We build robot cells for foundries and cold stores, and our robots already carry a powered coupling half.
We need the passive tool changer plate that stays on each gripper.

1. 300 plates a year, at no more than €250 each, first-year tooling included.
2. Ratings: 27 kg payload, 445 N pull, 88.1 N m tilt or twist. The release pushes with 534 N at the centre.
3. Any plate fits any robot half and returns within 0.025 mm each way, for 5 million couplings.
4. The robot half is fixed. Angles run anticlockwise seen from the gripper.
   - Centre: a 14 mm bore, 22 mm deep. Five 8 mm balls, centred 9.4 mm behind the face, close inward and draw the plate in over 2.54 mm. A piston drives them with 1,090 N at 7 bar through a 15° cam.
   - On a 93 mm circle: 8 mm bushes at 120° and 345°, and plain 4 mm air holes at 7.5°, 30°, 52.5°, 75°, 97.5°, 142.5°, 165°, 187.5°, 210° and 322.5°.
   - Toward 270°: sprung probes at 4.5 mm pitch, eight in a row 37.5 mm from the centre and seven at 42 mm.
5. Grippers have a 30 mm spigot 4 mm high, six M6 threads on a 60 mm circle (52.5°, then every 60°), and two 5 mm dowels on that circle, at 142.5° and 322.5° or at 157.5° and 307.5°.
6. Ten separate dry-air lines at 7 bar, nowhere narrower than 4 mm, for R1/8 taper fittings.
7. Fifteen circuits, 24 V and 3 A each, to a 15-way D-sub plug with 4-40 screwlocks, facing 270°.
8. At most 20 mm between robot half and gripper, and 500 g complete.
9. Works from -35 to 80 °C.
10. Our workshop can replace whatever wears. Ports arrive closed against dirt. There is room on each plate for us to write the gripper's number.
11. The maker is a general precision shop with sheet-metal, machining, grinding and assembly departments, and suppliers for castings, mouldings, heat treatment, plating and catalogue parts.

## Design

**What has to stay shut**

The robot half fixes where nearly everything on the coupling face goes. I am left to decide what the balls grip, how that grip reaches the plate, how two bushes locate without binding, and how air and current get out sideways within 20 mm.

The payload weighs 27 × 9.81 = 265 N, so the 445 N pull leaves room for acceleration. The bushes are 93 × sin 67.5° = 85.9 mm apart, so rated twist puts 88,100 / 85.9 = 1,025 N on each locator.

Tilt is the hard case. The electrical contacts need a pocket toward 270°, and there the coupling face ends 47 mm from the centre. The plate tips over that edge first. Tilt asks 88,100 / 47 = 1,874 N of the lock and the pull adds 445 N. Each air seal pushes with about 50 N: 35 N from 7 bar on an 8 mm seat, and an estimated 15 N of squeeze. Ten of them act on average 61 mm from the edge, which adds 10 × 50 × 61 / 47, about 650 N. The lock must hold about 2,970 N.

If the balls bear at 45°, the lock gives 1,090 / tan 15° = 4,070 N without friction, 1.37 times the need. At 30° from the radial it would give only 4,070 × tan 30° = 2,350 N, too little, so I take 45°.

**A hard stud in a light plate**

The balls close inward, so the plate needs a necked stud. Plate and stud in one piece of steel would be simplest. But the body has about 133,000 mm³ in it, which is over 1 kg in steel and 360 g in aluminium. The 500 g limit rules out steel, and aluminium would dent under the balls. So the body is 6061-T6 and the stud a separate piece in O1 tool steel.

A stud screwed in from the coupling side would send 4,070 N through aluminium threads, and its height would depend on how it tightened. I drop it in from the gripper side instead. A 28.3 mm flange lies on a 5 mm floor, and a 15.96 mm spigot centres it in a 16 H7 bore. About 350 mm² of floor carries the pull at 12 MPa. Three M2 screws only resist the release push: 534 / 3 = 178 N each, or 86 MPa on 2.07 mm².

The stud stands 19 mm proud. Its head is 13 mm across, so it has 0.5 mm a side in the bore and a tilted plate doesn't wedge. Behind the head a 30° ramp steepens to 60° and runs into a race of 4.4 mm radius for the 4 mm ball radius. The neck is 6.5 mm: 4,070 / 33.2 = 123 MPa. The race must sit at the right height, so I hold the floor within 0.02 mm of its height from the coupling face and grind the race within 0.01 mm from the flange. At those limits the balls can bear at only 38.4°, for 4,070 × tan 38.4° = 3,230 N. Head, ramp and race are induction hardened.

**Locating without binding**

Two round pins would fix the spacing twice. Each seat may lie 0.013 mm off, so the spacing can be 0.026 mm out, while a round nose has only 0.005 to 0.014 mm of play in an 8 mm bush. I make one pin round and one a diamond, with 2.6 mm lands square to the line between the pins. Along that line it slips about three times as far as a round one.

Both are 100Cr6, turned, hardened and ground. The round pin's weakest section is the 7.59 mm grinding relief. The load acts 2.05 mm from it, giving 1,025 × 2.05 / 42.9 = 49 MPa.

The 10.03 mm shanks press into 10 H6 seats. The loosest fit is 0.013 mm tight and loses 12 × 10⁻⁶ × 10 × 60 = 0.007 mm at 80 °C, so it still grips. The pins stop on the seat floors, and an 8 mm hole behind each lets a worn pin be driven out.

**Ten air lines round the rim**

The gripper covers the tool face, so the fittings go in the rim. Each line is an L: a 4 mm hole from the coupling face meets a radial Rp1/8 port. The hole's outer edge lies 46.5 + 2 = 48.5 mm from the centre, and 7.4 mm of full thread outside it gives the 56 mm radius, hence a 112 mm disc. At mid height in a 17.5 mm plate, 1.3 mm of metal is left between thread and seal seat.

The robot half's holes are plain, so the seals are mine. A bought O-ring in a plain groove is cheapest, but nothing holds it when the plates part. I choose a moulded nitrile bush whose flange snaps into a groove under 1.6 mm of metal. It is 3.3 mm long in a 2.6 mm seat, so coupling squeezes it 21%. At 3,000 a year this is the one piece that earns a mould. Its 5.2 mm bore leaves room to bulge before it narrows the 4 mm line.

Plugs in the rim alone would leave the ten holes in the coupling face open to dirt on the way. So a 16 mm polyester disc covers each seal and sticks to the face round it. It is peeled off before the plate is first coupled.

**Fifteen circuits past a corner**

The current has to turn from the coupling face to a connector facing outward. One insulating block does both: a foot let into the coupling face holds the contacts, and a wall against a flat on the rim carries the D-sub.

Injection moulding is the obvious process. If the mould costs €8,000, that is €27 on each of the first 300 plates, over a tenth of the price. So I mill the block from phenolic laminate, which also bears the soldering iron. It lies 0.2 mm below both body faces, so neither robot nor gripper rests on it.

The contacts are turned brass, gold over nickel, pressed in, with solder cups. AWG 24 leads under 30 mm long run to the D-sub; at 3 A each makes about 0.085 × 0.03 × 9 = 0.02 W. The connector's upper row feeds the inner contacts, so no leads cross.

The same price argument keeps the body out of a casting die. It is turned from billet, milled on both faces, drilled and tapped on an indexer, and anodised. D-sub, screwlocks, cap screws, port plugs and film discs are bought.

The gripper's number goes on a blank polyester label. On the tool face a round gripper flange would cover it, so it sits on the rim at 120°. The ports on either side are 44 mm apart there and their plugs leave 44 - 15 = 29 mm, so the label is 26 mm wide and 16 mm high.

**Putting it together**

Pins go in first, the diamond clocked by its flats. The stud drops in from the tool face and its three screws are tightened. Aside, the contacts are pressed into the block, the D-sub passes its window with leads attached, and the leads are soldered from the open back, lower row first. The module goes into its pocket, held by both screwlock posts and two M3 screws. Seals, their film discs, plugs and label follow. All screws and posts get thread locker.

For service, seals snap out from the coupling face. Pins and stud need the gripper off. A damaged electrical module is changed whole.

**Check against the brief**

- Price: not costed; that must be done before release. The milled block, the billet body and the single mould serve it.
- Pull and payload: met, 445 N and the seals' 500 N against at least 3,230 N at 7 bar without friction. Push: met once, 86 MPa against 640 MPa in class 8.8 screws; preload and fatigue over 5 million releases have to be worked out. Twist: met as drawn, 1,025 N a pin. That is at most about 56 MPa, in the diamond, against over 1,000 MPa for hardened 100Cr6, and 54 MPa on the aluminium seats against 240 MPa.
- Tilt: to be tested. The 1.37 reserve is without friction and falls to 1.09 at the height limits, where the rated case needs 6.4 bar. So the instructions packed with each plate call for a pilot-operated check valve in the lock's air feed and, between it and the lock, a pressure switch that stops the robot at 6 bar, where the lock gives 4,070 × 6 / 7 = 3,490 N, but only 2,770 N at the height limits. That is too little, so the height bands or the race's height must change. The hold with no air at all is to be tested.
- Return within 0.025 mm: to be tested. The round nose's own share in an 8.000 mm bush is at most 0.007 mm each way; the diamond's grows as its nose is thinned.
- Any plate on any half: missed at the limits. The tightest noses slip 0.0025 + 3 × 0.0025 = 0.010 mm along the pins' line and the worst spacing asks 0.026 mm, so even the diamond can bind, and every plate is coupled to a reference half. The diamond's nose must be ground thinner; how much has to be worked out with the bushes' own spacing and the noses' run-out, which has no close limit yet, and the added play in twist must stay within the 0.025 mm.
- 5 million couplings: to be tested. I estimate 3.7 GPa under each ball, not far below what dents the steel.
- Robot half and gripper interfaces: sizes and places match, but the gripper's dowels can bind. Their holes' spacing may be 0.026 mm out and m6 dowels in H7 holes have at most 0.008 mm of play, so one hole of each pair must be eased. Screw heads lie at least 0.4 mm below the coupling face.
- Air: ten separate lines, drilled 4 mm or wider. The squeezed bushes' clear bore and leakage are to be tested. The lines don't shut off when parted, so the same instructions have the cell's controls shut and vent all ten before the lock opens.
- Circuits: fifteen, to the plug asked for; temperature rise at 3 A to be tested.
- Thickness: met, 17.5 mm. Mass: met, about 450 g: body 360 g, stud 40 g, pins 19 g, electrical kit 20 g, the rest under 10 g.
- -35 to 80 °C: the pins' fit holds at 80 °C; ordinary nitrile stiffens near -30 °C, so a low-temperature grade must be chosen and tested at -35 °C. The bare steel stud and pins still need rust protection for cold stores.
- Replaceable wear parts: met. Closed ports: met, with plugs in the rim and film on the coupling face. Room for the number: met, 26 × 16 mm on the rim, clear of the gripper.

**Open points**

The costing and these changes hold up the release: the diamond's thinner nose, a close limit on the noses' run-out, more pull from the lock at its height limits, eased dowel holes, a low-temperature seal grade and rust protection for the stud and pins. The model that follows doesn't have these changes yet.

design.py (build123d, millimetres) builds the pieces and their assembly, and ends with product, the parts list, where each made piece names the folder of its shop programs.

FILE: design.py
"""Tool-side plate of a 27 kg robot tool changer, with ten air passages and fifteen circuits."""

import math

from build123d import *


# Body: z = 0 is the coupling face, z = BODY_T the tool face, the connector points to -y
BODY_D = 112
BODY_T = 17.5
RIM_CHAMFER = 0.4
HOLE_CHAMFER = 0.2
LEAD_IN = 0.3
DRILL_POINT = 118
FLAT_Y = -52
PILOT_D, PILOT_DEPTH, PILOT_CHAMFER = 30, 4.5, 0.5  # H7 register for the tool's spigot
RECESS_D = 28.5
RECESS_DEPTH = 12.5
FLOOR_T = BODY_T - RECESS_DEPTH
FLOOR_BAND = 0.02  # each way from the coupling face, as anodised: the floor sets the height of the stud's race

# Tool mounting: six ISO 4762 M6 screws and two ISO 8734 5 mm dowels, with a second pair of dowel holes
BOLT_CIRCLE, BOLT_COUNT, BOLT_ANGLE = 60, 6, 52.5
BOLT_D = 6.6
BOLT_HEAD_D, BOLT_HEAD_DEPTH = 11, 6.5  # DIN 974 counterbore
DOWEL_ANGLES = (142.5, 157.5, 307.5, 322.5)
DOWEL_D, DOWEL_CHAMFER = 5, 0.5
DOWEL_DEPTH, DOWEL_DRILL, DOWEL_DRILL_DEPTH = 7, 4.8, 7.8
LOCATING_ZONE = 0.026  # dowel holes and pin seats lie in a zone of this diameter; at its limits the diamond pin can still bind

# Air ports and locating pins share sixteen stations round the rim
STATION_CIRCLE, STATION_ANGLE, STATION_STEP = 93, 7.5, 22.5
PORT_ANGLES = [STATION_ANGLE + k * STATION_STEP for k in (0, 1, 2, 3, 4, 6, 7, 8, 9, 14)]
PIN_ANGLES = [STATION_ANGLE + k * STATION_STEP for k in (5, 15)]
PORT_Z = BODY_T / 2
PORT_D, PORT_PITCH, PORT_THREAD_DEPTH = 9.728, 0.907, 7.4  # ISO 7-1 Rp1/8, full thread: an R1/8 taper fitting seals in it
PORT_TAP_DEPTH = PORT_THREAD_DEPTH + 2.5 * PORT_PITCH  # the tap's lead runs on past the full thread
PORT_DRILL, PORT_DEPTH, PORT_SINK_D = 8.6, 12, 10.6  # the minor diameter of Rp1/8 is 8.495 to 8.637
AIR_D = 4

# Port seals, bushes of 50 Shore A nitrile whose flange snaps into a groove under the face: z = 0 is the coupling face
SEAL_SEAT_D, SEAL_SEAT_DEPTH = 8, 2.6
SEAL_GROOVE_D, SEAL_GROOVE_W = 9.4, 1
SEAL_D, SEAL_FLANGE_D, SEAL_FLANGE_LEAD = SEAL_SEAT_D + 0.2, SEAL_GROOVE_D - 0.2, 0.4  # tight in the seat
SEAL_BORE_D = 5.2  # wider than the air hole, so that the squeezed bush leaves the passage clear
SEAL_OUT, SEAL_LAND_D, SEAL_SHOULDER = 0.4, SEAL_BORE_D + 1, 0.6  # a conical nose with room to spread; coupling squeezes the bush 21% in all
SEAL_BEAD, SEAL_BEAD_D = 0.3, SEAL_BORE_D + 2  # the flange keeps this bead pressed on the seat's floor, clear of the air hole's edge
SEAL_FLANGE_Z = SEAL_SEAT_DEPTH - SEAL_GROOVE_W

# Pull stud: z = 0 is its tip. It enters the robot half's bore, taken as 14, where five 8 mm balls close into its neck
STUD_OUT, STEM_D = 19, 13.5  # stands out of the coupling face
HEAD_D, STUD_HEAD = 13, 5  # slimmer than the stem, so that a plate that comes in tilted doesn't wedge
STUD_LEAD, STUD_LEAD_ANGLE, STUD_TIP_R = 3, 30, 1
RAMP_ANGLE, RAMP_DROP, KNEE_R, LEDGE_ANGLE = 30, 0.4, 2.5, 60  # the balls draw the plate in across 2.54 on a ramp that steepens
RACE_R, LOCK_ANGLE = 4.4, 45  # with the faces shut they bear at this angle, in a race whose radius is 0.55 of their diameter
# The race is ground within 0.01 each way of its height from the flange's seat, gauged over the lock's balls
NECK_D, NECK_LENGTH, RISE_ANGLE = 6.5, 4.5, 45
STUD_HOLE_D, STUD_HOLE_CHAMFER, STUD_HOLE_ZONE = 16, 0.6, 0.05  # H7, true to the pins' seats
SPIGOT_D = STUD_HOLE_D - 0.04  # centres the stud
SPIGOT_Z, SPIGOT_CHAMFER, STUD_ROOT_R = STUD_OUT + 0.5, 0.5, 0.5
FLANGE_D, FLANGE_CHAMFER, FLANGE_DEPTH = RECESS_D - 0.2, 0.4, 8.5  # lays the lock's pull on the floor of the recess
FLANGE_Z, FLANGE_TOP = STUD_OUT + FLOOR_T, STUD_OUT + BODY_T - FLANGE_DEPTH

# Three ISO 4762 M2 x 6 screws keep the stud in against a push on its tip
STUD_SCREW_CIRCLE, STUD_SCREW_COUNT = 21.5, 3
STUD_SCREW_SEAT_D, STUD_SCREW_SEAT_DEPTH = 4, 2.2
STUD_SCREW_LENGTH = 6

# Threads, and ISO 4762 heads as (diameter, height, key, socket depth)
M2_D, M2_PITCH, M2_DRILL, M2_CLEAR, M2_HEAD = 2, 0.4, 1.6, 2.2, (3.8, 2, 1.5, 1.1)
M3_D, M3_PITCH, M3_DRILL, M3_CLEAR, M3_HEAD = 3, 0.5, 2.5, 3.4, (5.5, 3, 2.5, 1.65)

# Locating pins: z = 0 is the coupling face
PIN_HOLE_D, PIN_HOLE_CHAMFER, PIN_END_DEPTH = 8, 0.5, 6
PIN_SEAT_D, PIN_END_Z = 10, BODY_T - PIN_END_DEPTH  # H6 from the coupling face; the pin stops on its floor
PIN_SHANK_D = PIN_SEAT_D + 0.03  # ground h5: a press fit that stays tight in the warm aluminium
PIN_SHANK_Z = 0.3  # the shank lies below the face
PIN_SHANK_LEAD, PIN_TAPER_ANGLE = 0.8, 15
PIN_NOSE_D, PIN_NOSE_BAND = 7.99, (-0.004, 0.005)  # g6 in the robot half's 8 mm bushes
PIN_OUT, PIN_TAPER, PIN_TIP_R = 9, 4.5, 1
PIN_RELIEF_R, PIN_RELIEF_DEPTH = 0.5, 0.2  # run-out for the grinding wheel
DIAMOND_LAND, DIAMOND_ANGLE, DIAMOND_ROOT = 2.6, 30, -0.4

# Contact block: a foot let into the coupling face and a wall against the flat; x and y as on the body, z = 0 is its contact side
BLOCK_BACK = 0.2  # below both faces of the body, so that neither robot nor tool bears on it
WALL_W, WALL_T, WALL_H = 40, 6, BODY_T - 2 * BLOCK_BACK
FRONT_Y = FLAT_Y - WALL_T
FOOT_T = 6
POCKET_DEPTH = BLOCK_BACK + FOOT_T
TONGUE_W, TONGUE_Y, FOOT_R = 38, -34.5, 3.5
EAR_FRONT_Y, EAR_X = -56, 29  # the ear leaves the wall at 45 degrees
EAR_Y = EAR_FRONT_Y + EAR_X - WALL_W / 2
EAR_ROOT_Y, EAR_R = -40, 4.5
BLOCK_PLAY = 0.1  # a side, in the body's pocket
BLOCK_SCREWS = [(side * 22, -47) for side in (-1, 1)]
SCREW_LENGTH = 8  # ISO 4762 M3 x 8
SCREW_SEAT_D, SCREW_SEAT_DEPTH = 6, 3.2
SCREW_TAP_DEPTH, SCREW_DRILL_DEPTH = 6.5, 8.5
ROOM_W, ROOM_Y, ROOM_R, ROOM_TOP = 27, -36, 3.5, 12.5  # room in the body for the leads, between the posts' threads
FLARE_Y, FLARE_ANGLE = -45, 37  # behind these it widens over the contacts
TROUGH_W, TROUGH_FLOOR, TROUGH_R = 35, 3, 2.25  # the leads' room in the foot
STEP_Y = -41  # behind this the whole tongue is as low as the trough, so that the solder cups stand free

# Contacts: z = 0 is the face that the robot half's probes touch
CONTACT_PITCH = 4.5
CONTACT_ROWS = ((8, -37.5), (7, -42))  # count and y
CONTACT_HEAD_D, CONTACT_HEAD_T, CONTACT_SEAT_D = 2.8, 0.8, 2.9
CONTACT_HOLE_D = 2
CONTACT_SHANK_D = CONTACT_HOLE_D + 0.02  # press fit with a straight knurl, whose crests are left out
CONTACT_TAIL_D, CONTACT_LEAD, CONTACT_LENGTH = 1.8, 0.4, 4.4
CUP_D, CUP_DEPTH = 1, 1.8  # solder cup
CONTACT_PLACES = [((k - (count - 1) / 2) * CONTACT_PITCH, y) for count, y in CONTACT_ROWS for k in range(count)]

# IEC 60807 D-sub plug, shell size A, 15 ways: z = 0 is the back of its flange, +z points out
DSUB_Z = WALL_H / 2
DSUB_FLANGE_W, DSUB_FLANGE_H, DSUB_FLANGE_T, DSUB_FLANGE_R = 39.14, 12.55, 0.8, 1
DSUB_POSTS, DSUB_HOLE_D = 33.32, 3.05
DSUB_MOUTH_W, DSUB_MOUTH_H, DSUB_MOUTH_R, DSUB_MOUTH_L = 25.25, 8.36, 2.6, 5.9
DSUB_SHEET, DSUB_SIDE_ANGLE = 0.4, 10
DSUB_BACK_GROW, DSUB_BACK_L = 1.15, 3.6  # the back shell is so much larger a side than the mouth
DSUB_PITCH, DSUB_ROW_GAP = 2.74, 2.84
DSUB_PIN_D, DSUB_PIN_L, DSUB_PIN_R, DSUB_CUP_D, DSUB_CUP_L = 1, 5.2, 0.4, 1.6, 2.8
DSUB_PLACES = [((k - (count - 1) / 2) * DSUB_PITCH, side * DSUB_ROW_GAP / 2) for (count, _), side in zip(CONTACT_ROWS, (1, -1)) for k in range(count)]
WINDOW_PLAY = 0.15  # a side, round the back shell

# Female screwlock, 4-40 UNC: z = 0 bears on the connector's flange; its plain and lock washers are one ring
POST_D, POST_PITCH, POST_CLEAR, POST_SHANK = 2.845, 0.635, 3.1, 12.7
POST_AF, POST_HEX, POST_WASHER_D, POST_WASHER_T, POST_BORE_DEPTH = 4.75, 4, 4.7, 1.2, 3.5
POST_TAP_DEPTH, POST_DRILL, POST_DRILL_DEPTH = 6.3, 2.25, 7.3  # the posts pass through the wall and clamp it to the body's flat

# Shipping plug for a 1/8 BSP port: z = 0 bears on the rim
PLUG_D, PLUG_HEAD, PLUG_RIBS, PLUG_RIB_R = 15, 6, 8, 0.3
PLUG_SHANK, PLUG_WALL = 6, 1.2

# Label for the tool's number, on the rim between two port plugs, where no tool covers it
LABEL_W, LABEL_H, LABEL_R, LABEL_T, LABEL_ANGLE = 26, 16, 3, 0.1, PIN_ANGLES[0]

# Peel-off disc over each port seal: z = 0 is the coupling face, to which it sticks outside its foot
FILM_D, FILM_FOOT_D, FILM_T = 16, 10, 0.1

LEAD_D = 0.9  # AWG 24 with thin-wall insulation

ABOVE, BELOW = (Align.CENTER, Align.CENTER, Align.MIN), (Align.CENTER, Align.CENTER, Align.MAX)


def tan(angle):
    return math.tan(math.radians(angle))


def polar(circle, angle):
    """The point at that angle on a circle of that diameter."""
    return circle / 2 * math.cos(math.radians(angle)), circle / 2 * math.sin(math.radians(angle))


def point_length(d):
    """The length of a twist drill's cone."""
    return d / 2 / tan(DRILL_POINT / 2)


def rounded(corners):
    """A sketch through (x, y) corners; a third number is the corner's radius."""
    with BuildSketch(mode=Mode.PRIVATE) as outline:
        Polygon(*[corner[:2] for corner in corners], align=None)
        for x, y, *radius in corners:
            if radius:
                fillet(outline.vertices().sort_by_distance((x, y, 0))[0], radius[0])
    return outline.sketch


def both_sides(half):
    """Corners on the +x side, followed by their mirror images."""
    return [*half, *[(-x, *rest) for x, *rest in reversed(half)]]


def chamfered_hole(d, chamfer_size, depth):
    """A hole with a 45 degree mouth at each current location."""
    Hole(d / 2, depth)
    Cone(d / 2, d / 2 + chamfer_size, chamfer_size, align=BELOW, mode=Mode.SUBTRACT)


def drilled_hole(d, depth):
    """A blind hole that ends in the drill's point, at each current location."""
    Hole(d / 2, depth)
    with Locations((0, 0, -depth)):
        Cone(0, d / 2, point_length(d), align=BELOW, mode=Mode.SUBTRACT)


def foot_corners():
    """The contact block on the coupling face: a tongue for the contacts and two ears for the screws."""
    return both_sides([
        (WALL_W / 2, FRONT_Y), (WALL_W / 2, EAR_FRONT_Y, FOOT_R), (EAR_X, EAR_Y, EAR_R),
        (TONGUE_W / 2, EAR_ROOT_Y, FOOT_R), (TONGUE_W / 2, TONGUE_Y, FOOT_R),
    ])


def pocket_corners():
    """The body's pocket for the foot, without its play; the slanted sides run on through the rim."""
    run_out = (2 * EAR_X - TONGUE_W / 2, 2 * EAR_Y - EAR_ROOT_Y)
    return both_sides([run_out, (TONGUE_W / 2, EAR_ROOT_Y, FOOT_R), (TONGUE_W / 2, TONGUE_Y, FOOT_R)])


def room_corners(front_y=FRONT_Y):
    """The body's room for the leads, from front_y to the back of the contacts."""
    return both_sides([(ROOM_W / 2, front_y), (ROOM_W / 2, FLARE_Y), (ROOM_W / 2 + (ROOM_Y - FLARE_Y) / tan(FLARE_ANGLE), ROOM_Y, ROOM_R)])


def trough_corners(back_y=TONGUE_Y):
    """The foot's trough for the leads, from the wall out through the tongue."""
    return both_sides([(TROUGH_W / 2, back_y), (TROUGH_W / 2, FLAT_Y, TROUGH_R)])


def d_corners(grow=0):
    """The D of the connector's mouth, wide side up, larger by grow a side."""
    radius, height = DSUB_MOUTH_R + grow, DSUB_MOUTH_H + 2 * grow
    top = DSUB_MOUTH_W / 2 - DSUB_MOUTH_R + radius / tan((90 - DSUB_SIDE_ANGLE) / 2)
    return both_sides([(top - height * tan(DSUB_SIDE_ANGLE), -height / 2, radius), (top, height / 2, radius)])


def diamond_corners():
    """The rhombus that the diamond pin's four flats lie on; the lands are left along x."""
    short = DIAMOND_LAND / 2 + math.sqrt(PIN_NOSE_D**2 - DIAMOND_LAND**2) / 2 * tan(DIAMOND_ANGLE)
    long = short / tan(DIAMOND_ANGLE)
    return [(long, 0), (0, short), (-long, 0), (0, -short)]


def neck_corners():
    """The stud's neck as (radius, z): the ramp, its knee, the race at the waist and the rise to the stem."""
    knee, waist = HEAD_D / 2 - RAMP_DROP, NECK_D / 2
    knee_z = STUD_HEAD + RAMP_DROP / tan(RAMP_ANGLE)
    race_z = knee_z + (knee - waist) / tan(LEDGE_ANGLE)
    return [
        (HEAD_D / 2, STUD_HEAD), (knee, knee_z, KNEE_R), (waist, race_z, RACE_R),
        (waist, race_z + NECK_LENGTH, RACE_R), (STEM_D / 2, race_z + NECK_LENGTH + (STEM_D / 2 - waist) / tan(RISE_ANGLE)),
    ]


def port_plane(angle):
    """The mouth of a port on the rim, with z pointing outward."""
    return Plane((*polar(BODY_D, angle), PORT_Z), x_dir=(0, 0, 1), z_dir=(*polar(2, angle), 0))


def underside(points, z=0):
    """Places on the coupling side, with z pointing out of it."""
    return Locations(*[Location((x, y, z), (180, 0, 0)) for x, y in points])


def topside(points, z=BODY_T):
    """Places on the tool side."""
    return Locations(*[(x, y, z) for x, y in points])


STUD_TIP_D = HEAD_D - 2 * STUD_LEAD * tan(STUD_LEAD_ANGLE)
PIN_TIP_D = PIN_NOSE_D - 2 * PIN_TAPER * tan(PIN_TAPER_ANGLE)
PIN_END_D = PIN_SHANK_D - 2 * PIN_SHANK_LEAD * tan(PIN_TAPER_ANGLE)
CENTRE = [(0, 0)]
BOLT_PLACES = [polar(BOLT_CIRCLE, BOLT_ANGLE + k * 360 / BOLT_COUNT) for k in range(BOLT_COUNT)]
DOWEL_PLACES = [polar(BOLT_CIRCLE, angle) for angle in DOWEL_ANGLES]
PIN_PLACES = [polar(STATION_CIRCLE, angle) for angle in PIN_ANGLES]
AIR_PLACES = [polar(STATION_CIRCLE, angle) for angle in PORT_ANGLES]
STUD_SCREWS = [polar(STUD_SCREW_CIRCLE, BOLT_ANGLE + k * 360 / STUD_SCREW_COUNT) for k in range(STUD_SCREW_COUNT)]
POST_PLACES = [(side * DSUB_POSTS / 2, 0) for side in (-1, 1)]
FRONT = Plane((0, FRONT_Y, DSUB_Z), x_dir=(1, 0, 0), z_dir=(0, -1, 0))  # the connector's seat on the wall
FLAT = Plane((0, FLAT_Y, BLOCK_BACK + DSUB_Z), x_dir=(1, 0, 0), z_dir=(0, -1, 0))  # the body's flat behind it


def make_body():
    pocket, room = rounded(pocket_corners()), rounded(room_corners())
    with BuildPart() as body:
        with BuildSketch():
            Circle(BODY_D / 2)
            with Locations((0, FLAT_Y)):
                Rectangle(BODY_D, BODY_D, align=(Align.CENTER, Align.MAX), mode=Mode.SUBTRACT)
        extrude(amount=BODY_T)
        chamfer(body.edges().filter_by(Plane.XY), RIM_CHAMFER)

        # Centre: register, recess for the stud's flange, bore for its spigot and threads for its screws
        with topside(CENTRE):
            chamfered_hole(PILOT_D, PILOT_CHAMFER, PILOT_DEPTH)
        with topside(CENTRE, BODY_T - PILOT_DEPTH):
            chamfered_hole(RECESS_D, LEAD_IN, RECESS_DEPTH - PILOT_DEPTH)
        with topside(CENTRE, FLOOR_T):
            chamfered_hole(STUD_HOLE_D, STUD_HOLE_CHAMFER, FLOOR_T)
        with underside(CENTRE):
            chamfered_hole(STUD_HOLE_D, HOLE_CHAMFER, FLOOR_T)
        with underside(STUD_SCREWS):
            chamfered_hole(M2_D, HOLE_CHAMFER, FLOOR_T)

        # Tool face: screw holes, dowel holes, and pin holes through which a worn pin is driven out
        with topside(BOLT_PLACES):
            chamfered_hole(BOLT_D, HOLE_CHAMFER, BODY_T)
        with topside(DOWEL_PLACES):
            chamfered_hole(DOWEL_D, DOWEL_CHAMFER, DOWEL_DEPTH)
            drilled_hole(DOWEL_DRILL, DOWEL_DRILL_DEPTH)
        with topside(PIN_PLACES):
            chamfered_hole(PIN_HOLE_D, PIN_HOLE_CHAMFER, BODY_T)

        # Rim: the air ports
        with Locations(*[port_plane(angle) for angle in PORT_ANGLES]):
            chamfered_hole(PORT_D, (PORT_SINK_D - PORT_D) / 2, PORT_TAP_DEPTH)
            drilled_hole(PORT_DRILL, PORT_DEPTH)

        # Coupling face: counterbores, seats for the pins, seal seats with their grooves and air holes
        with underside(BOLT_PLACES):
            chamfered_hole(BOLT_HEAD_D, LEAD_IN, BOLT_HEAD_DEPTH)
        with underside(PIN_PLACES):
            chamfered_hole(PIN_SEAT_D, LEAD_IN, PIN_END_Z)
        with underside(AIR_PLACES):
            chamfered_hole(SEAL_SEAT_D, LEAD_IN, SEAL_SEAT_DEPTH)
            Hole(AIR_D / 2, PORT_Z)
        with underside(AIR_PLACES, SEAL_FLANGE_Z):
            Cylinder(SEAL_GROOVE_D / 2, SEAL_GROOVE_W, align=BELOW, mode=Mode.SUBTRACT)

        # Pocket for the contact block, room for its leads, and threads for its screws and the connector's posts
        with BuildSketch():
            add(pocket)
            offset(amount=BLOCK_PLAY, kind=Kind.INTERSECTION)
        extrude(amount=POCKET_DEPTH, dir=(0, 0, 1), mode=Mode.SUBTRACT)
        extrude(room, amount=ROOM_TOP, dir=(0, 0, 1), mode=Mode.SUBTRACT)
        with underside(BLOCK_SCREWS, POCKET_DEPTH):
            chamfered_hole(M3_D, HOLE_CHAMFER, SCREW_TAP_DEPTH)
            drilled_hole(M3_DRILL, SCREW_DRILL_DEPTH)
        with Locations(FLAT), Locations(*POST_PLACES):
            chamfered_hole(POST_D, HOLE_CHAMFER, POST_TAP_DEPTH)
            drilled_hole(POST_DRILL, POST_DRILL_DEPTH)
    return body.part


def make_pull_stud():
    stem, spigot, flange = STEM_D / 2, SPIGOT_D / 2, FLANGE_D / 2
    section = rounded([
        (0, 0), (STUD_TIP_D / 2, 0, STUD_TIP_R), (HEAD_D / 2, STUD_LEAD), *neck_corners(), (stem, SPIGOT_Z, STUD_ROOT_R),
        (spigot - SPIGOT_CHAMFER, SPIGOT_Z), (spigot, SPIGOT_Z + SPIGOT_CHAMFER), (spigot, FLANGE_Z, STUD_ROOT_R),
        (flange - FLANGE_CHAMFER, FLANGE_Z), (flange, FLANGE_Z + FLANGE_CHAMFER),
        (flange, FLANGE_TOP - FLANGE_CHAMFER), (flange - FLANGE_CHAMFER, FLANGE_TOP), (0, FLANGE_TOP),
    ])
    with BuildPart() as stud:
        revolve(Plane.XZ * section, axis=Axis.Z)
        with topside(STUD_SCREWS, FLANGE_TOP):
            CounterBoreHole(M2_CLEAR / 2, STUD_SCREW_SEAT_D / 2, STUD_SCREW_SEAT_DEPTH, FLANGE_TOP - FLANGE_Z)
    return stud.part


def make_round_pin():
    nose, shank = PIN_NOSE_D / 2, PIN_SHANK_D / 2
    section = rounded([
        (0, -PIN_OUT), (PIN_TIP_D / 2, -PIN_OUT, PIN_TIP_R), (nose, PIN_TAPER - PIN_OUT), (nose, PIN_SHANK_Z), (shank, PIN_SHANK_Z),
        (shank, PIN_END_Z - PIN_SHANK_LEAD), (PIN_END_D / 2, PIN_END_Z), (0, PIN_END_Z),
    ])
    with BuildPart() as pin:
        with BuildSketch(Plane.XZ):
            add(section)
            # A relief at the root of the nose
            with Locations((nose - PIN_RELIEF_DEPTH, PIN_SHANK_Z - PIN_RELIEF_R)):
                SlotOverall(PIN_SEAT_D, 2 * PIN_RELIEF_R, align=(Align.MIN, Align.CENTER), mode=Mode.SUBTRACT)
        revolve(axis=Axis.Z)
    return pin.part


def make_diamond_pin():
    blank = make_round_pin()
    with BuildPart() as pin:
        add(blank)
        with BuildSketch(Plane.XY.offset(DIAMOND_ROOT)):
            Circle(PIN_SEAT_D)
            Polygon(*diamond_corners(), align=None, mode=Mode.SUBTRACT)
        extrude(amount=-PIN_OUT, mode=Mode.SUBTRACT)
    return pin.part


def make_contact_block():
    foot, trough = rounded(foot_corners()), rounded(trough_corners())
    window = FRONT * rounded(d_corners(DSUB_BACK_GROW + WINDOW_PLAY))
    with BuildPart() as block:
        extrude(foot, amount=FOOT_T, dir=(0, 0, 1))
        with Locations((0, FRONT_Y)):
            Box(WALL_W, WALL_T, WALL_H, align=(Align.CENTER, Align.MIN, Align.MIN))
        extrude(Pos(0, 0, TROUGH_FLOOR) * trough, amount=FOOT_T, dir=(0, 0, 1), mode=Mode.SUBTRACT)
        with Locations((0, STEP_Y, TROUGH_FLOOR)):
            Box(2 * EAR_X, TONGUE_Y - STEP_Y, FOOT_T, align=(Align.CENTER, Align.MIN, Align.MIN), mode=Mode.SUBTRACT)
        # The D-shaped window takes the connector one way up only
        extrude(window, amount=WALL_T, dir=(0, 1, 0), mode=Mode.SUBTRACT)
        with BuildSketch(FRONT):
            with Locations(*POST_PLACES):
                Circle(POST_CLEAR / 2)
        extrude(amount=-WALL_T, mode=Mode.SUBTRACT)
        with underside(CONTACT_PLACES):
            CounterBoreHole(CONTACT_HOLE_D / 2, CONTACT_SEAT_D / 2, CONTACT_HEAD_T, TROUGH_FLOOR)
        with underside(BLOCK_SCREWS):
            CounterBoreHole(M3_CLEAR / 2, SCREW_SEAT_D / 2, SCREW_SEAT_DEPTH, FOOT_T)
    return block.part


def make_contact():
    head, shank, tail = CONTACT_HEAD_D / 2, CONTACT_SHANK_D / 2, CONTACT_TAIL_D / 2
    with BuildPart() as contact:
        with BuildSketch(Plane.XZ):
            Polygon(
                (0, 0), (head, 0), (head, CONTACT_HEAD_T), (shank, CONTACT_HEAD_T), (shank, TROUGH_FLOOR),
                (tail, TROUGH_FLOOR + CONTACT_LEAD), (tail, CONTACT_LENGTH), (0, CONTACT_LENGTH), align=None,
            )
        revolve(axis=Axis.Z)
        with topside(CENTRE, CONTACT_LENGTH):
            drilled_hole(CUP_D, CUP_DEPTH)
    return contact.part


def make_label():
    with BuildPart() as label:
        with BuildSketch():
            RectangleRounded(LABEL_H, LABEL_W, LABEL_R)
        extrude(amount=BODY_D / 4, both=True)
        # Bent round the rim, with z = 0 at the rim and x along the body's axis
        with Locations(Location((0, 0, -BODY_D / 2), (0, 90, 0))):
            Cylinder(BODY_D / 2 + LABEL_T, BODY_T, mode=Mode.INTERSECT)
            Cylinder(BODY_D / 2, BODY_T, mode=Mode.SUBTRACT)
    return label.part


def make_connector_shell():
    inside, outside = rounded(d_corners()), rounded(d_corners(DSUB_SHEET))
    back, back_inside = rounded(d_corners(DSUB_BACK_GROW)), rounded(d_corners(DSUB_BACK_GROW - DSUB_SHEET))
    with BuildPart() as shell:
        with BuildSketch():
            RectangleRounded(DSUB_FLANGE_W, DSUB_FLANGE_H, DSUB_FLANGE_R)
            with Locations(*POST_PLACES):
                Circle(DSUB_HOLE_D / 2, mode=Mode.SUBTRACT)
        extrude(amount=DSUB_FLANGE_T)
        extrude(outside, amount=DSUB_FLANGE_T + DSUB_MOUTH_L, dir=(0, 0, 1))
        extrude(back, amount=DSUB_BACK_L, dir=(0, 0, -1))
        extrude(inside, amount=DSUB_FLANGE_T + DSUB_MOUTH_L, dir=(0, 0, 1), mode=Mode.SUBTRACT)
        extrude(back_inside, amount=DSUB_BACK_L, dir=(0, 0, -1), mode=Mode.SUBTRACT)
    return shell.part


def make_connector_insert():
    front, back = rounded(d_corners()), rounded(d_corners(DSUB_BACK_GROW - DSUB_SHEET))
    with BuildPart() as insert:
        extrude(front, amount=DSUB_FLANGE_T, dir=(0, 0, 1))
        extrude(back, amount=DSUB_BACK_L, dir=(0, 0, -1))
        with topside(DSUB_PLACES, 0):
            Hole(DSUB_PIN_D / 2)
    return insert.part


def make_connector_pin():
    tip, tail = DSUB_FLANGE_T + DSUB_PIN_L, -DSUB_BACK_L - DSUB_CUP_L
    section = rounded([
        (0, tail + CUP_DEPTH), (CUP_D / 2, tail + CUP_DEPTH), (CUP_D / 2, tail), (DSUB_CUP_D / 2, tail), (DSUB_CUP_D / 2, -DSUB_BACK_L),
        (DSUB_PIN_D / 2, -DSUB_BACK_L), (DSUB_PIN_D / 2, tip, DSUB_PIN_R), (0, tip),
    ])
    with BuildPart() as pin:
        revolve(Plane.XZ * section, axis=Axis.Z)
    return pin.part


def make_post():
    top = POST_WASHER_T + POST_HEX
    with BuildPart() as post:
        with BuildSketch(Plane.XY.offset(POST_WASHER_T)):
            RegularPolygon(POST_AF / 2, 6, major_radius=False, rotation=30)
        extrude(amount=POST_HEX)
        with BuildSketch(Plane.XZ):
            Polygon((0, 0), (POST_AF, 0), (POST_AF, top - POST_AF / 2 * tan(30)), (POST_AF / 2, top), (0, top), align=None)
        revolve(axis=Axis.Z, mode=Mode.INTERSECT)
        Cylinder(POST_WASHER_D / 2, POST_WASHER_T, align=ABOVE)
        Cylinder(POST_D / 2, POST_SHANK - POST_WASHER_T, align=BELOW)
        with topside(CENTRE, top):
            Hole(POST_D / 2, POST_BORE_DEPTH)
    return post.part


def make_cap_screw(diameter, pitch, length, head):
    head_d, head_h, key, key_depth = head
    with BuildPart() as screw:
        Cylinder(head_d / 2, head_h, align=ABOVE)
        chamfer(screw.edges().sort_by(Axis.Z)[-1], diameter / 10)
        Cylinder(diameter / 2, length, align=BELOW)
        chamfer(screw.edges().sort_by(Axis.Z)[0], 0.6 * pitch)
        with BuildSketch(Plane.XY.offset(head_h)):
            RegularPolygon(key / 2, 6, major_radius=False)
        extrude(amount=-key_depth, mode=Mode.SUBTRACT)
    return screw.part


def make_stud_screw():
    return make_cap_screw(M2_D, M2_PITCH, STUD_SCREW_LENGTH, M2_HEAD)


def make_block_screw():
    return make_cap_screw(M3_D, M3_PITCH, SCREW_LENGTH, M3_HEAD)


def make_seal():
    bore, land, bead, wall, flange = SEAL_BORE_D / 2, SEAL_LAND_D / 2, SEAL_BEAD_D / 2, SEAL_D / 2, SEAL_FLANGE_D / 2
    with BuildPart() as seal:
        with BuildSketch(Plane.XZ):
            Polygon(
                (bore, -SEAL_OUT), (land, -SEAL_OUT), (wall, SEAL_SHOULDER), (wall, SEAL_FLANGE_Z), (flange, SEAL_FLANGE_Z),
                (flange, SEAL_SEAT_DEPTH - SEAL_FLANGE_LEAD), (flange - SEAL_FLANGE_LEAD, SEAL_SEAT_DEPTH), (bead + SEAL_BEAD, SEAL_SEAT_DEPTH),
                (bead, SEAL_SEAT_DEPTH + SEAL_BEAD), (land, SEAL_SEAT_DEPTH + SEAL_BEAD), (land - SEAL_BEAD, SEAL_SEAT_DEPTH), (bore, SEAL_SEAT_DEPTH), align=None,
            )
        revolve(axis=Axis.Z)
    return seal.part


def make_port_film():
    land, foot, edge = SEAL_LAND_D / 2, FILM_FOOT_D / 2, FILM_D / 2
    with BuildPart() as film:
        with BuildSketch(Plane.XZ):
            Polygon(
                (0, -SEAL_OUT - FILM_T), (land, -SEAL_OUT - FILM_T), (foot, -FILM_T), (edge, -FILM_T),
                (edge, 0), (foot, 0), (land, -SEAL_OUT), (0, -SEAL_OUT), align=None,
            )
        revolve(axis=Axis.Z)
    return film.part


def make_port_plug():
    head, shank = PLUG_D / 2, PORT_D / 2
    with BuildPart() as plug:
        with BuildSketch():
            Circle(head)
            with PolarLocations(head, PLUG_RIBS, 180 / PLUG_RIBS):
                Circle(PLUG_RIB_R)
        extrude(amount=PLUG_HEAD)
        Cylinder(shank, PLUG_SHANK, align=BELOW)
        chamfer(plug.edges().sort_by(Axis.Z)[0], PORT_PITCH / 2)
        # Cored out from the head
        with topside(CENTRE, PLUG_HEAD):
            CounterBoreHole(shank - PLUG_WALL - PORT_PITCH / 2, head - PLUG_WALL, PLUG_HEAD - PLUG_WALL, PLUG_HEAD + PLUG_SHANK - PLUG_WALL)
    return plug.part


def lead(pin, contact):
    """One lead: level out of a connector pin's solder cup, then a quarter circle down into its contact's."""
    start = Vector(pin[0], FRONT_Y + DSUB_BACK_L + DSUB_CUP_L, STUD_OUT + BLOCK_BACK + DSUB_Z + pin[1])
    end = Vector(*contact, STUD_OUT + BLOCK_BACK + CONTACT_LENGTH)
    over = Vector(*contact, start.Z)
    way = (over - start - Vector(0, 2 * LEAD_D, 0)).normalized()
    bend = over - way * (start.Z - end.Z)
    return {"d": LEAD_D, "finish": "white plastic",
            "through": [["plate", list(start), [0, 1, 0]], ["plate", list(bend), list(way)], ["plate", list(end), [0, 0, -1]]]}


def copies(piece, count):
    return [f"{piece}-{k + 1}" for k in range(count)]


if __name__ == "__main__":
    face = Pos(0, 0, STUD_OUT)  # the coupling face; z = 0 is the tip of the stud
    module = face * Pos(0, 0, BLOCK_BACK)
    seat = module * FRONT.location
    contact, connector_pin, post, block_screw = make_contact(), make_connector_pin(), make_post(), make_block_screw()
    stud_screw, seal, film, plug = make_stud_screw(), make_seal(), make_port_film(), make_port_plug()
    assembly = Compound(children=[
        face * make_body(),  # Body-1
        Pos(0, 0, 0) * make_pull_stud(),  # Pull stud-1
        *[Pos(x, y, FLANGE_TOP - STUD_SCREW_SEAT_DEPTH) * stud_screw for x, y in STUD_SCREWS],  # Stud screw
        face * Pos(*PIN_PLACES[0]) * make_round_pin(),  # Round pin-1
        face * Pos(*PIN_PLACES[1]) * Rot(0, 0, sum(PIN_ANGLES) / 2) * make_diamond_pin(),  # Diamond pin-1
        module * make_contact_block(),  # Contact block-1
        *[module * Pos(x, y) * contact for x, y in CONTACT_PLACES],  # Contact
        seat * make_connector_shell(),  # Connector shell-1
        seat * make_connector_insert(),  # Connector insert-1
        *[seat * Pos(x, y) * connector_pin for x, y in DSUB_PLACES],  # Connector pin
        *[seat * Pos(x, y, DSUB_FLANGE_T) * post for x, y in POST_PLACES],  # Screwlock post
        *[module * Pos(x, y, SCREW_SEAT_DEPTH) * Rot(180, 0, 0) * block_screw for x, y in BLOCK_SCREWS],  # Block screw
        *[face * Pos(x, y) * seal for x, y in AIR_PLACES],  # Port seal
        *[face * Pos(x, y) * film for x, y in AIR_PLACES],  # Port film
        *[face * port_plane(angle).location * plug for angle in PORT_ANGLES],  # Port plug
        face * port_plane(LABEL_ANGLE).location * make_label(),  # Label-1
    ])

    ports, ways = len(PORT_ANGLES), len(CONTACT_PLACES)
    plugs, seals, contacts = copies("Port plug", ports), copies("Port seal", ports), copies("Contact", ways)
    films = copies("Port film", ports)
    connector = "D-sub plug DA-15P, 15 ways, solder cups, 5 A 250 V"
    outward = [[*polar(2, angle), 0] for angle in PORT_ANGLES]
    mouths = [[*polar(BODY_D, angle), STUD_OUT + PORT_Z] for angle in PORT_ANGLES]
    plug_out = 360 * math.ceil(PLUG_SHANK / PORT_PITCH + 2)
    half = ports // 2
    pull, push, moment = 445, 534, 88_100  # N and N mm, rated
    piston, cam_angle = 1090, 15
    lock_pull = piston * tan(LOCK_ANGLE) / tan(cam_angle)  # 4070 N without friction: 3.7 GPa under each ball in the race
    port_push = 15 + 0.7 * math.pi / 4 * SEAL_SEAT_D**2  # N: one seal's squeeze, and 7 bar on its whole seat
    # The plate tips most readily toward the connector, where the coupling face ends at the block's ears: 2970 N keep it shut
    shut_pull = pull + (moment + sum(port_push * (y - EAR_Y) for _, y in AIR_PLACES)) / -EAR_Y
    stud_load = round(max(lock_pull, shut_pull))
    pin_load = round(moment / math.dist(*PIN_PLACES))
    pin_seats = [[x, y, PIN_END_Z / 2] for x, y in PIN_PLACES]

    product = {
        "name": "Tool changer tool plate TP-60-E15-10P",
        "yearly": 300,
        "part_of": "robot tool changer",
        "stands": False,
        "mounted": ["Body-1"],
        "pieces": {
            "Body": {"folder": "body", "material": "aluminium 6061-T6", "finish": "#26262c anodised aluminium", "threads": [
                {"male": False, "d": PORT_D, "pitch": PORT_PITCH, "from": [*polar(BODY_D, angle), PORT_Z],
                 "to": [*polar(BODY_D - 2 * PORT_THREAD_DEPTH, angle), PORT_Z]} for angle in PORT_ANGLES] + [
                {"male": False, "d": POST_D, "pitch": POST_PITCH, "from": [x, FLAT_Y, FLAT.origin.Z],
                 "to": [x, FLAT_Y + POST_TAP_DEPTH, FLAT.origin.Z]} for x, _ in POST_PLACES]},
            "Pull stud": {"folder": "pull_stud", "material": "tool steel O1", "finish": "steel"},
            "Round pin": {"folder": "round_pin", "material": "bearing steel 100Cr6", "finish": "steel"},
            "Diamond pin": {"folder": "diamond_pin", "material": "bearing steel 100Cr6", "finish": "steel"},
            "Contact block": {"folder": "contact_block", "material": "phenolic laminate", "finish": "black plastic"},
            "Contact": {"folder": "contact", "material": "brass C360", "finish": "gold"},
            "Label": {"folder": "label", "material": "PET", "finish": "#cfcfd4 plastic"},
            "Port seal": {"folder": "port_seal", "material": "rubber NBR", "finish": "black rubber"},
            "Stud screw": {"bought": "ISO4762 M2x6", "finish": "steel"},
            "Block screw": {"bought": "ISO4762 M3x8"},
            "Port film": {"bought": "polyester masking disc, self-adhesive, 16 mm", "material": "PET", "finish": "#3f8f5a plastic", "grams": 0.03},
            "Port plug": {"bought": "threaded shipping plug 1/8 BSP, ribbed head", "material": "LDPE", "finish": "#e0382c plastic", "grams": 0.6, "threads": [
                {"male": True, "d": PORT_D, "pitch": PORT_PITCH, "from": [0, 0, 0], "to": [0, 0, -PLUG_SHANK]}]},
            "Connector shell": {"bought": connector, "material": "steel DC01", "finish": "#75684e zinc steel", "grams": 4},
            "Connector insert": {"bought": connector, "material": "PBT-GF30 V0", "finish": "black plastic", "grams": 1.6},
            "Connector pin": {"bought": connector, "material": "brass C360", "finish": "gold", "grams": 0.1},
            "Screwlock post": {"bought": "D-sub female screwlock 4-40 UNC with captive lock washer", "material": "free-cutting steel 11SMnPb30", "finish": "zinc steel", "grams": 1.1, "threads": [
                {"male": True, "d": POST_D, "pitch": POST_PITCH, "from": [0, 0, 0], "to": [0, 0, POST_WASHER_T - POST_SHANK]},
                {"male": False, "d": POST_D, "pitch": POST_PITCH, "from": [0, 0, POST_WASHER_T + POST_HEX], "to": [0, 0, POST_WASHER_T + POST_HEX - POST_BORE_DEPTH]}]},
        },
        "tolerances": {
            "Body": {"general": "ISO 2768-mK", "datums": [[0, BOLT_CIRCLE / 2, 0], *pin_seats], "features": [
                *[{"at": place, "d": PIN_SEAT_D, "size": "H6", "position": LOCATING_ZONE, "ra": 0.8} for place in pin_seats],
                *[{"at": [x, y, BODY_T - DOWEL_DEPTH / 2], "d": DOWEL_D, "size": "H7", "position": LOCATING_ZONE} for x, y in DOWEL_PLACES],
                {"at": [0, 0, FLOOR_T / 2], "d": STUD_HOLE_D, "size": "H7", "position": STUD_HOLE_ZONE},
                {"at": [(STUD_HOLE_D + RECESS_D) / 4, 0, FLOOR_T], "place": FLOOR_BAND}]},
            **{pin: {"general": "ISO 2768-mK", "features": [
                {"at": [PIN_SHANK_D / 2, 0, PIN_END_Z / 2], "size": "h5"},
                {"at": [PIN_NOSE_D / 2, 0, (PIN_TAPER - PIN_OUT) / 2], "size": list(PIN_NOSE_BAND)}]} for pin in ("Round pin", "Diamond pin")},
        },
        "bodies": {
            "plate": ["Body-1"],
            **{f"plug {k + 1}": [name] for k, name in enumerate(plugs)},
        },
        "joins": [
            ["Round pin-1", "Body-1", "press"],
            ["Diamond pin-1", "Body-1", "press"],
            *[[name, "Contact block-1", "press"] for name in contacts],
            *[[name, "Body-1", "snap"] for name in seals],
            *[[name, "Body-1", "glue"] for name in films],
            ["Label-1", "Body-1", "glue"],
        ],
        # Nothing is driven: the lock and its cylinder are in the robot half. The plugs come out by hand for the air fittings
        "joints": [
            {"name": f"plug {k + 1}", "type": "screw", "on": "plate", "moves": f"plug {k + 1}", "at": mouths[k], "axis": outward[k],
             "pitch": PORT_PITCH, "range": [0, plug_out], "comes_out": True} for k in range(ports)
        ],
        "tools": [{"on": "Body-1", "at": [0, 0, STUD_OUT + BODY_T], "payload_kg": 27}],
        # No rail, driver or sensor of its own: fifteen circuits of 24 V, 3 A pass from the robot half's probes
        # through contact n and lead n to pin n of the connector, and on to the tool's valves and switches
        "cables": [lead(pin, place) for pin, place in zip(DSUB_PLACES, CONTACT_PLACES)],
        "order": [
            {"put": ["Body-1"]},
            {"put": ["Round pin-1", "Diamond pin-1"], "from": [0, 0, -1], "travel": 15},
            {"put": ["Pull stud-1"], "from": [0, 0, 1], "travel": 40},
            {"put": copies("Stud screw", STUD_SCREW_COUNT), "from": [0, 0, 1], "travel": 15},
            {"group": "module", "steps": [
                {"put": ["Contact block-1"]},
                {"put": contacts, "from": [0, 0, -1], "travel": 8},
                {"put": ["Connector shell-1", "Connector insert-1", *copies("Connector pin", ways)], "from": [0, -1, 0], "travel": 12},
            ]},
            # The plug passes its window with the leads soldered on. Their other ends are soldered from the open back of the block,
            # the lower row first, before the module is fitted; this is no step of its own
            {"put": ["@module"], "from": [0, 0, -1], "travel": 25},
            {"put": copies("Screwlock post", 2), "from": [0, -1, 0], "travel": 20},
            {"put": copies("Block screw", 2), "from": [0, 0, -1], "travel": 15},
            {"put": seals, "from": [0, 0, -1], "travel": 5},
            {"put": films, "from": [0, 0, -1], "travel": 5},
            *[{"put": [name], "from": way, "travel": 10} for name, way in zip(plugs, outward)],
            {"put": ["Label-1"], "from": [*polar(2, LABEL_ANGLE), 0], "travel": 5},
        ],
        "show": [
            {"move": {f"plug {k + 1}": plug_out for k in range(half)}, "seconds": 2},
            {"move": {f"plug {k + 1}": plug_out for k in range(half, ports)}, "seconds": 2},
            {"move": {f"plug {k + 1}": 0 for k in range(ports)}, "seconds": 2},
        ],
        "carries": [{"on": ["Pull stud-1"], "newtons": pull}],
        "spec": {
            "grams": 450,
            "volts": 24,
            "celsius": [-35, 80],
            "mates": [["Body-1", "Rp1/8"], ["Body-1", f"PCD {BOLT_CIRCLE}"]],
            # The lock's pull and the rated push on the stud; rated twist as a couple on the pins
            "loads": [
                {"on": "Pull stud-1", "newtons": stud_load, "way": [0, 0, -1], "at": [0, 0, STUD_HEAD]},
                {"on": "Pull stud-1", "newtons": push, "way": [0, 0, 1], "at": [0, 0, 0]},
                {"on": "Round pin-1", "newtons": pin_load, "way": [*polar(2, sum(PIN_ANGLES) / 2), 0], "at": [*PIN_PLACES[0], STUD_OUT - PIN_TAPER / 2]},
                {"on": "Diamond pin-1", "newtons": pin_load, "way": [*polar(-2, sum(PIN_ANGLES) / 2), 0], "at": [*PIN_PLACES[1], STUD_OUT - PIN_TAPER / 2]},
            ],
            "flows": [
                {"of": "air", "bar": 7, "bore": AIR_D, "in": [*place, STUD_OUT + SEAL_SEAT_DEPTH + 1], "out": [*polar(BODY_D - 2 * PORT_THREAD_DEPTH, angle), STUD_OUT + PORT_Z]}
                for place, angle in zip(AIR_PLACES, PORT_ANGLES)
            ],
        },
    }
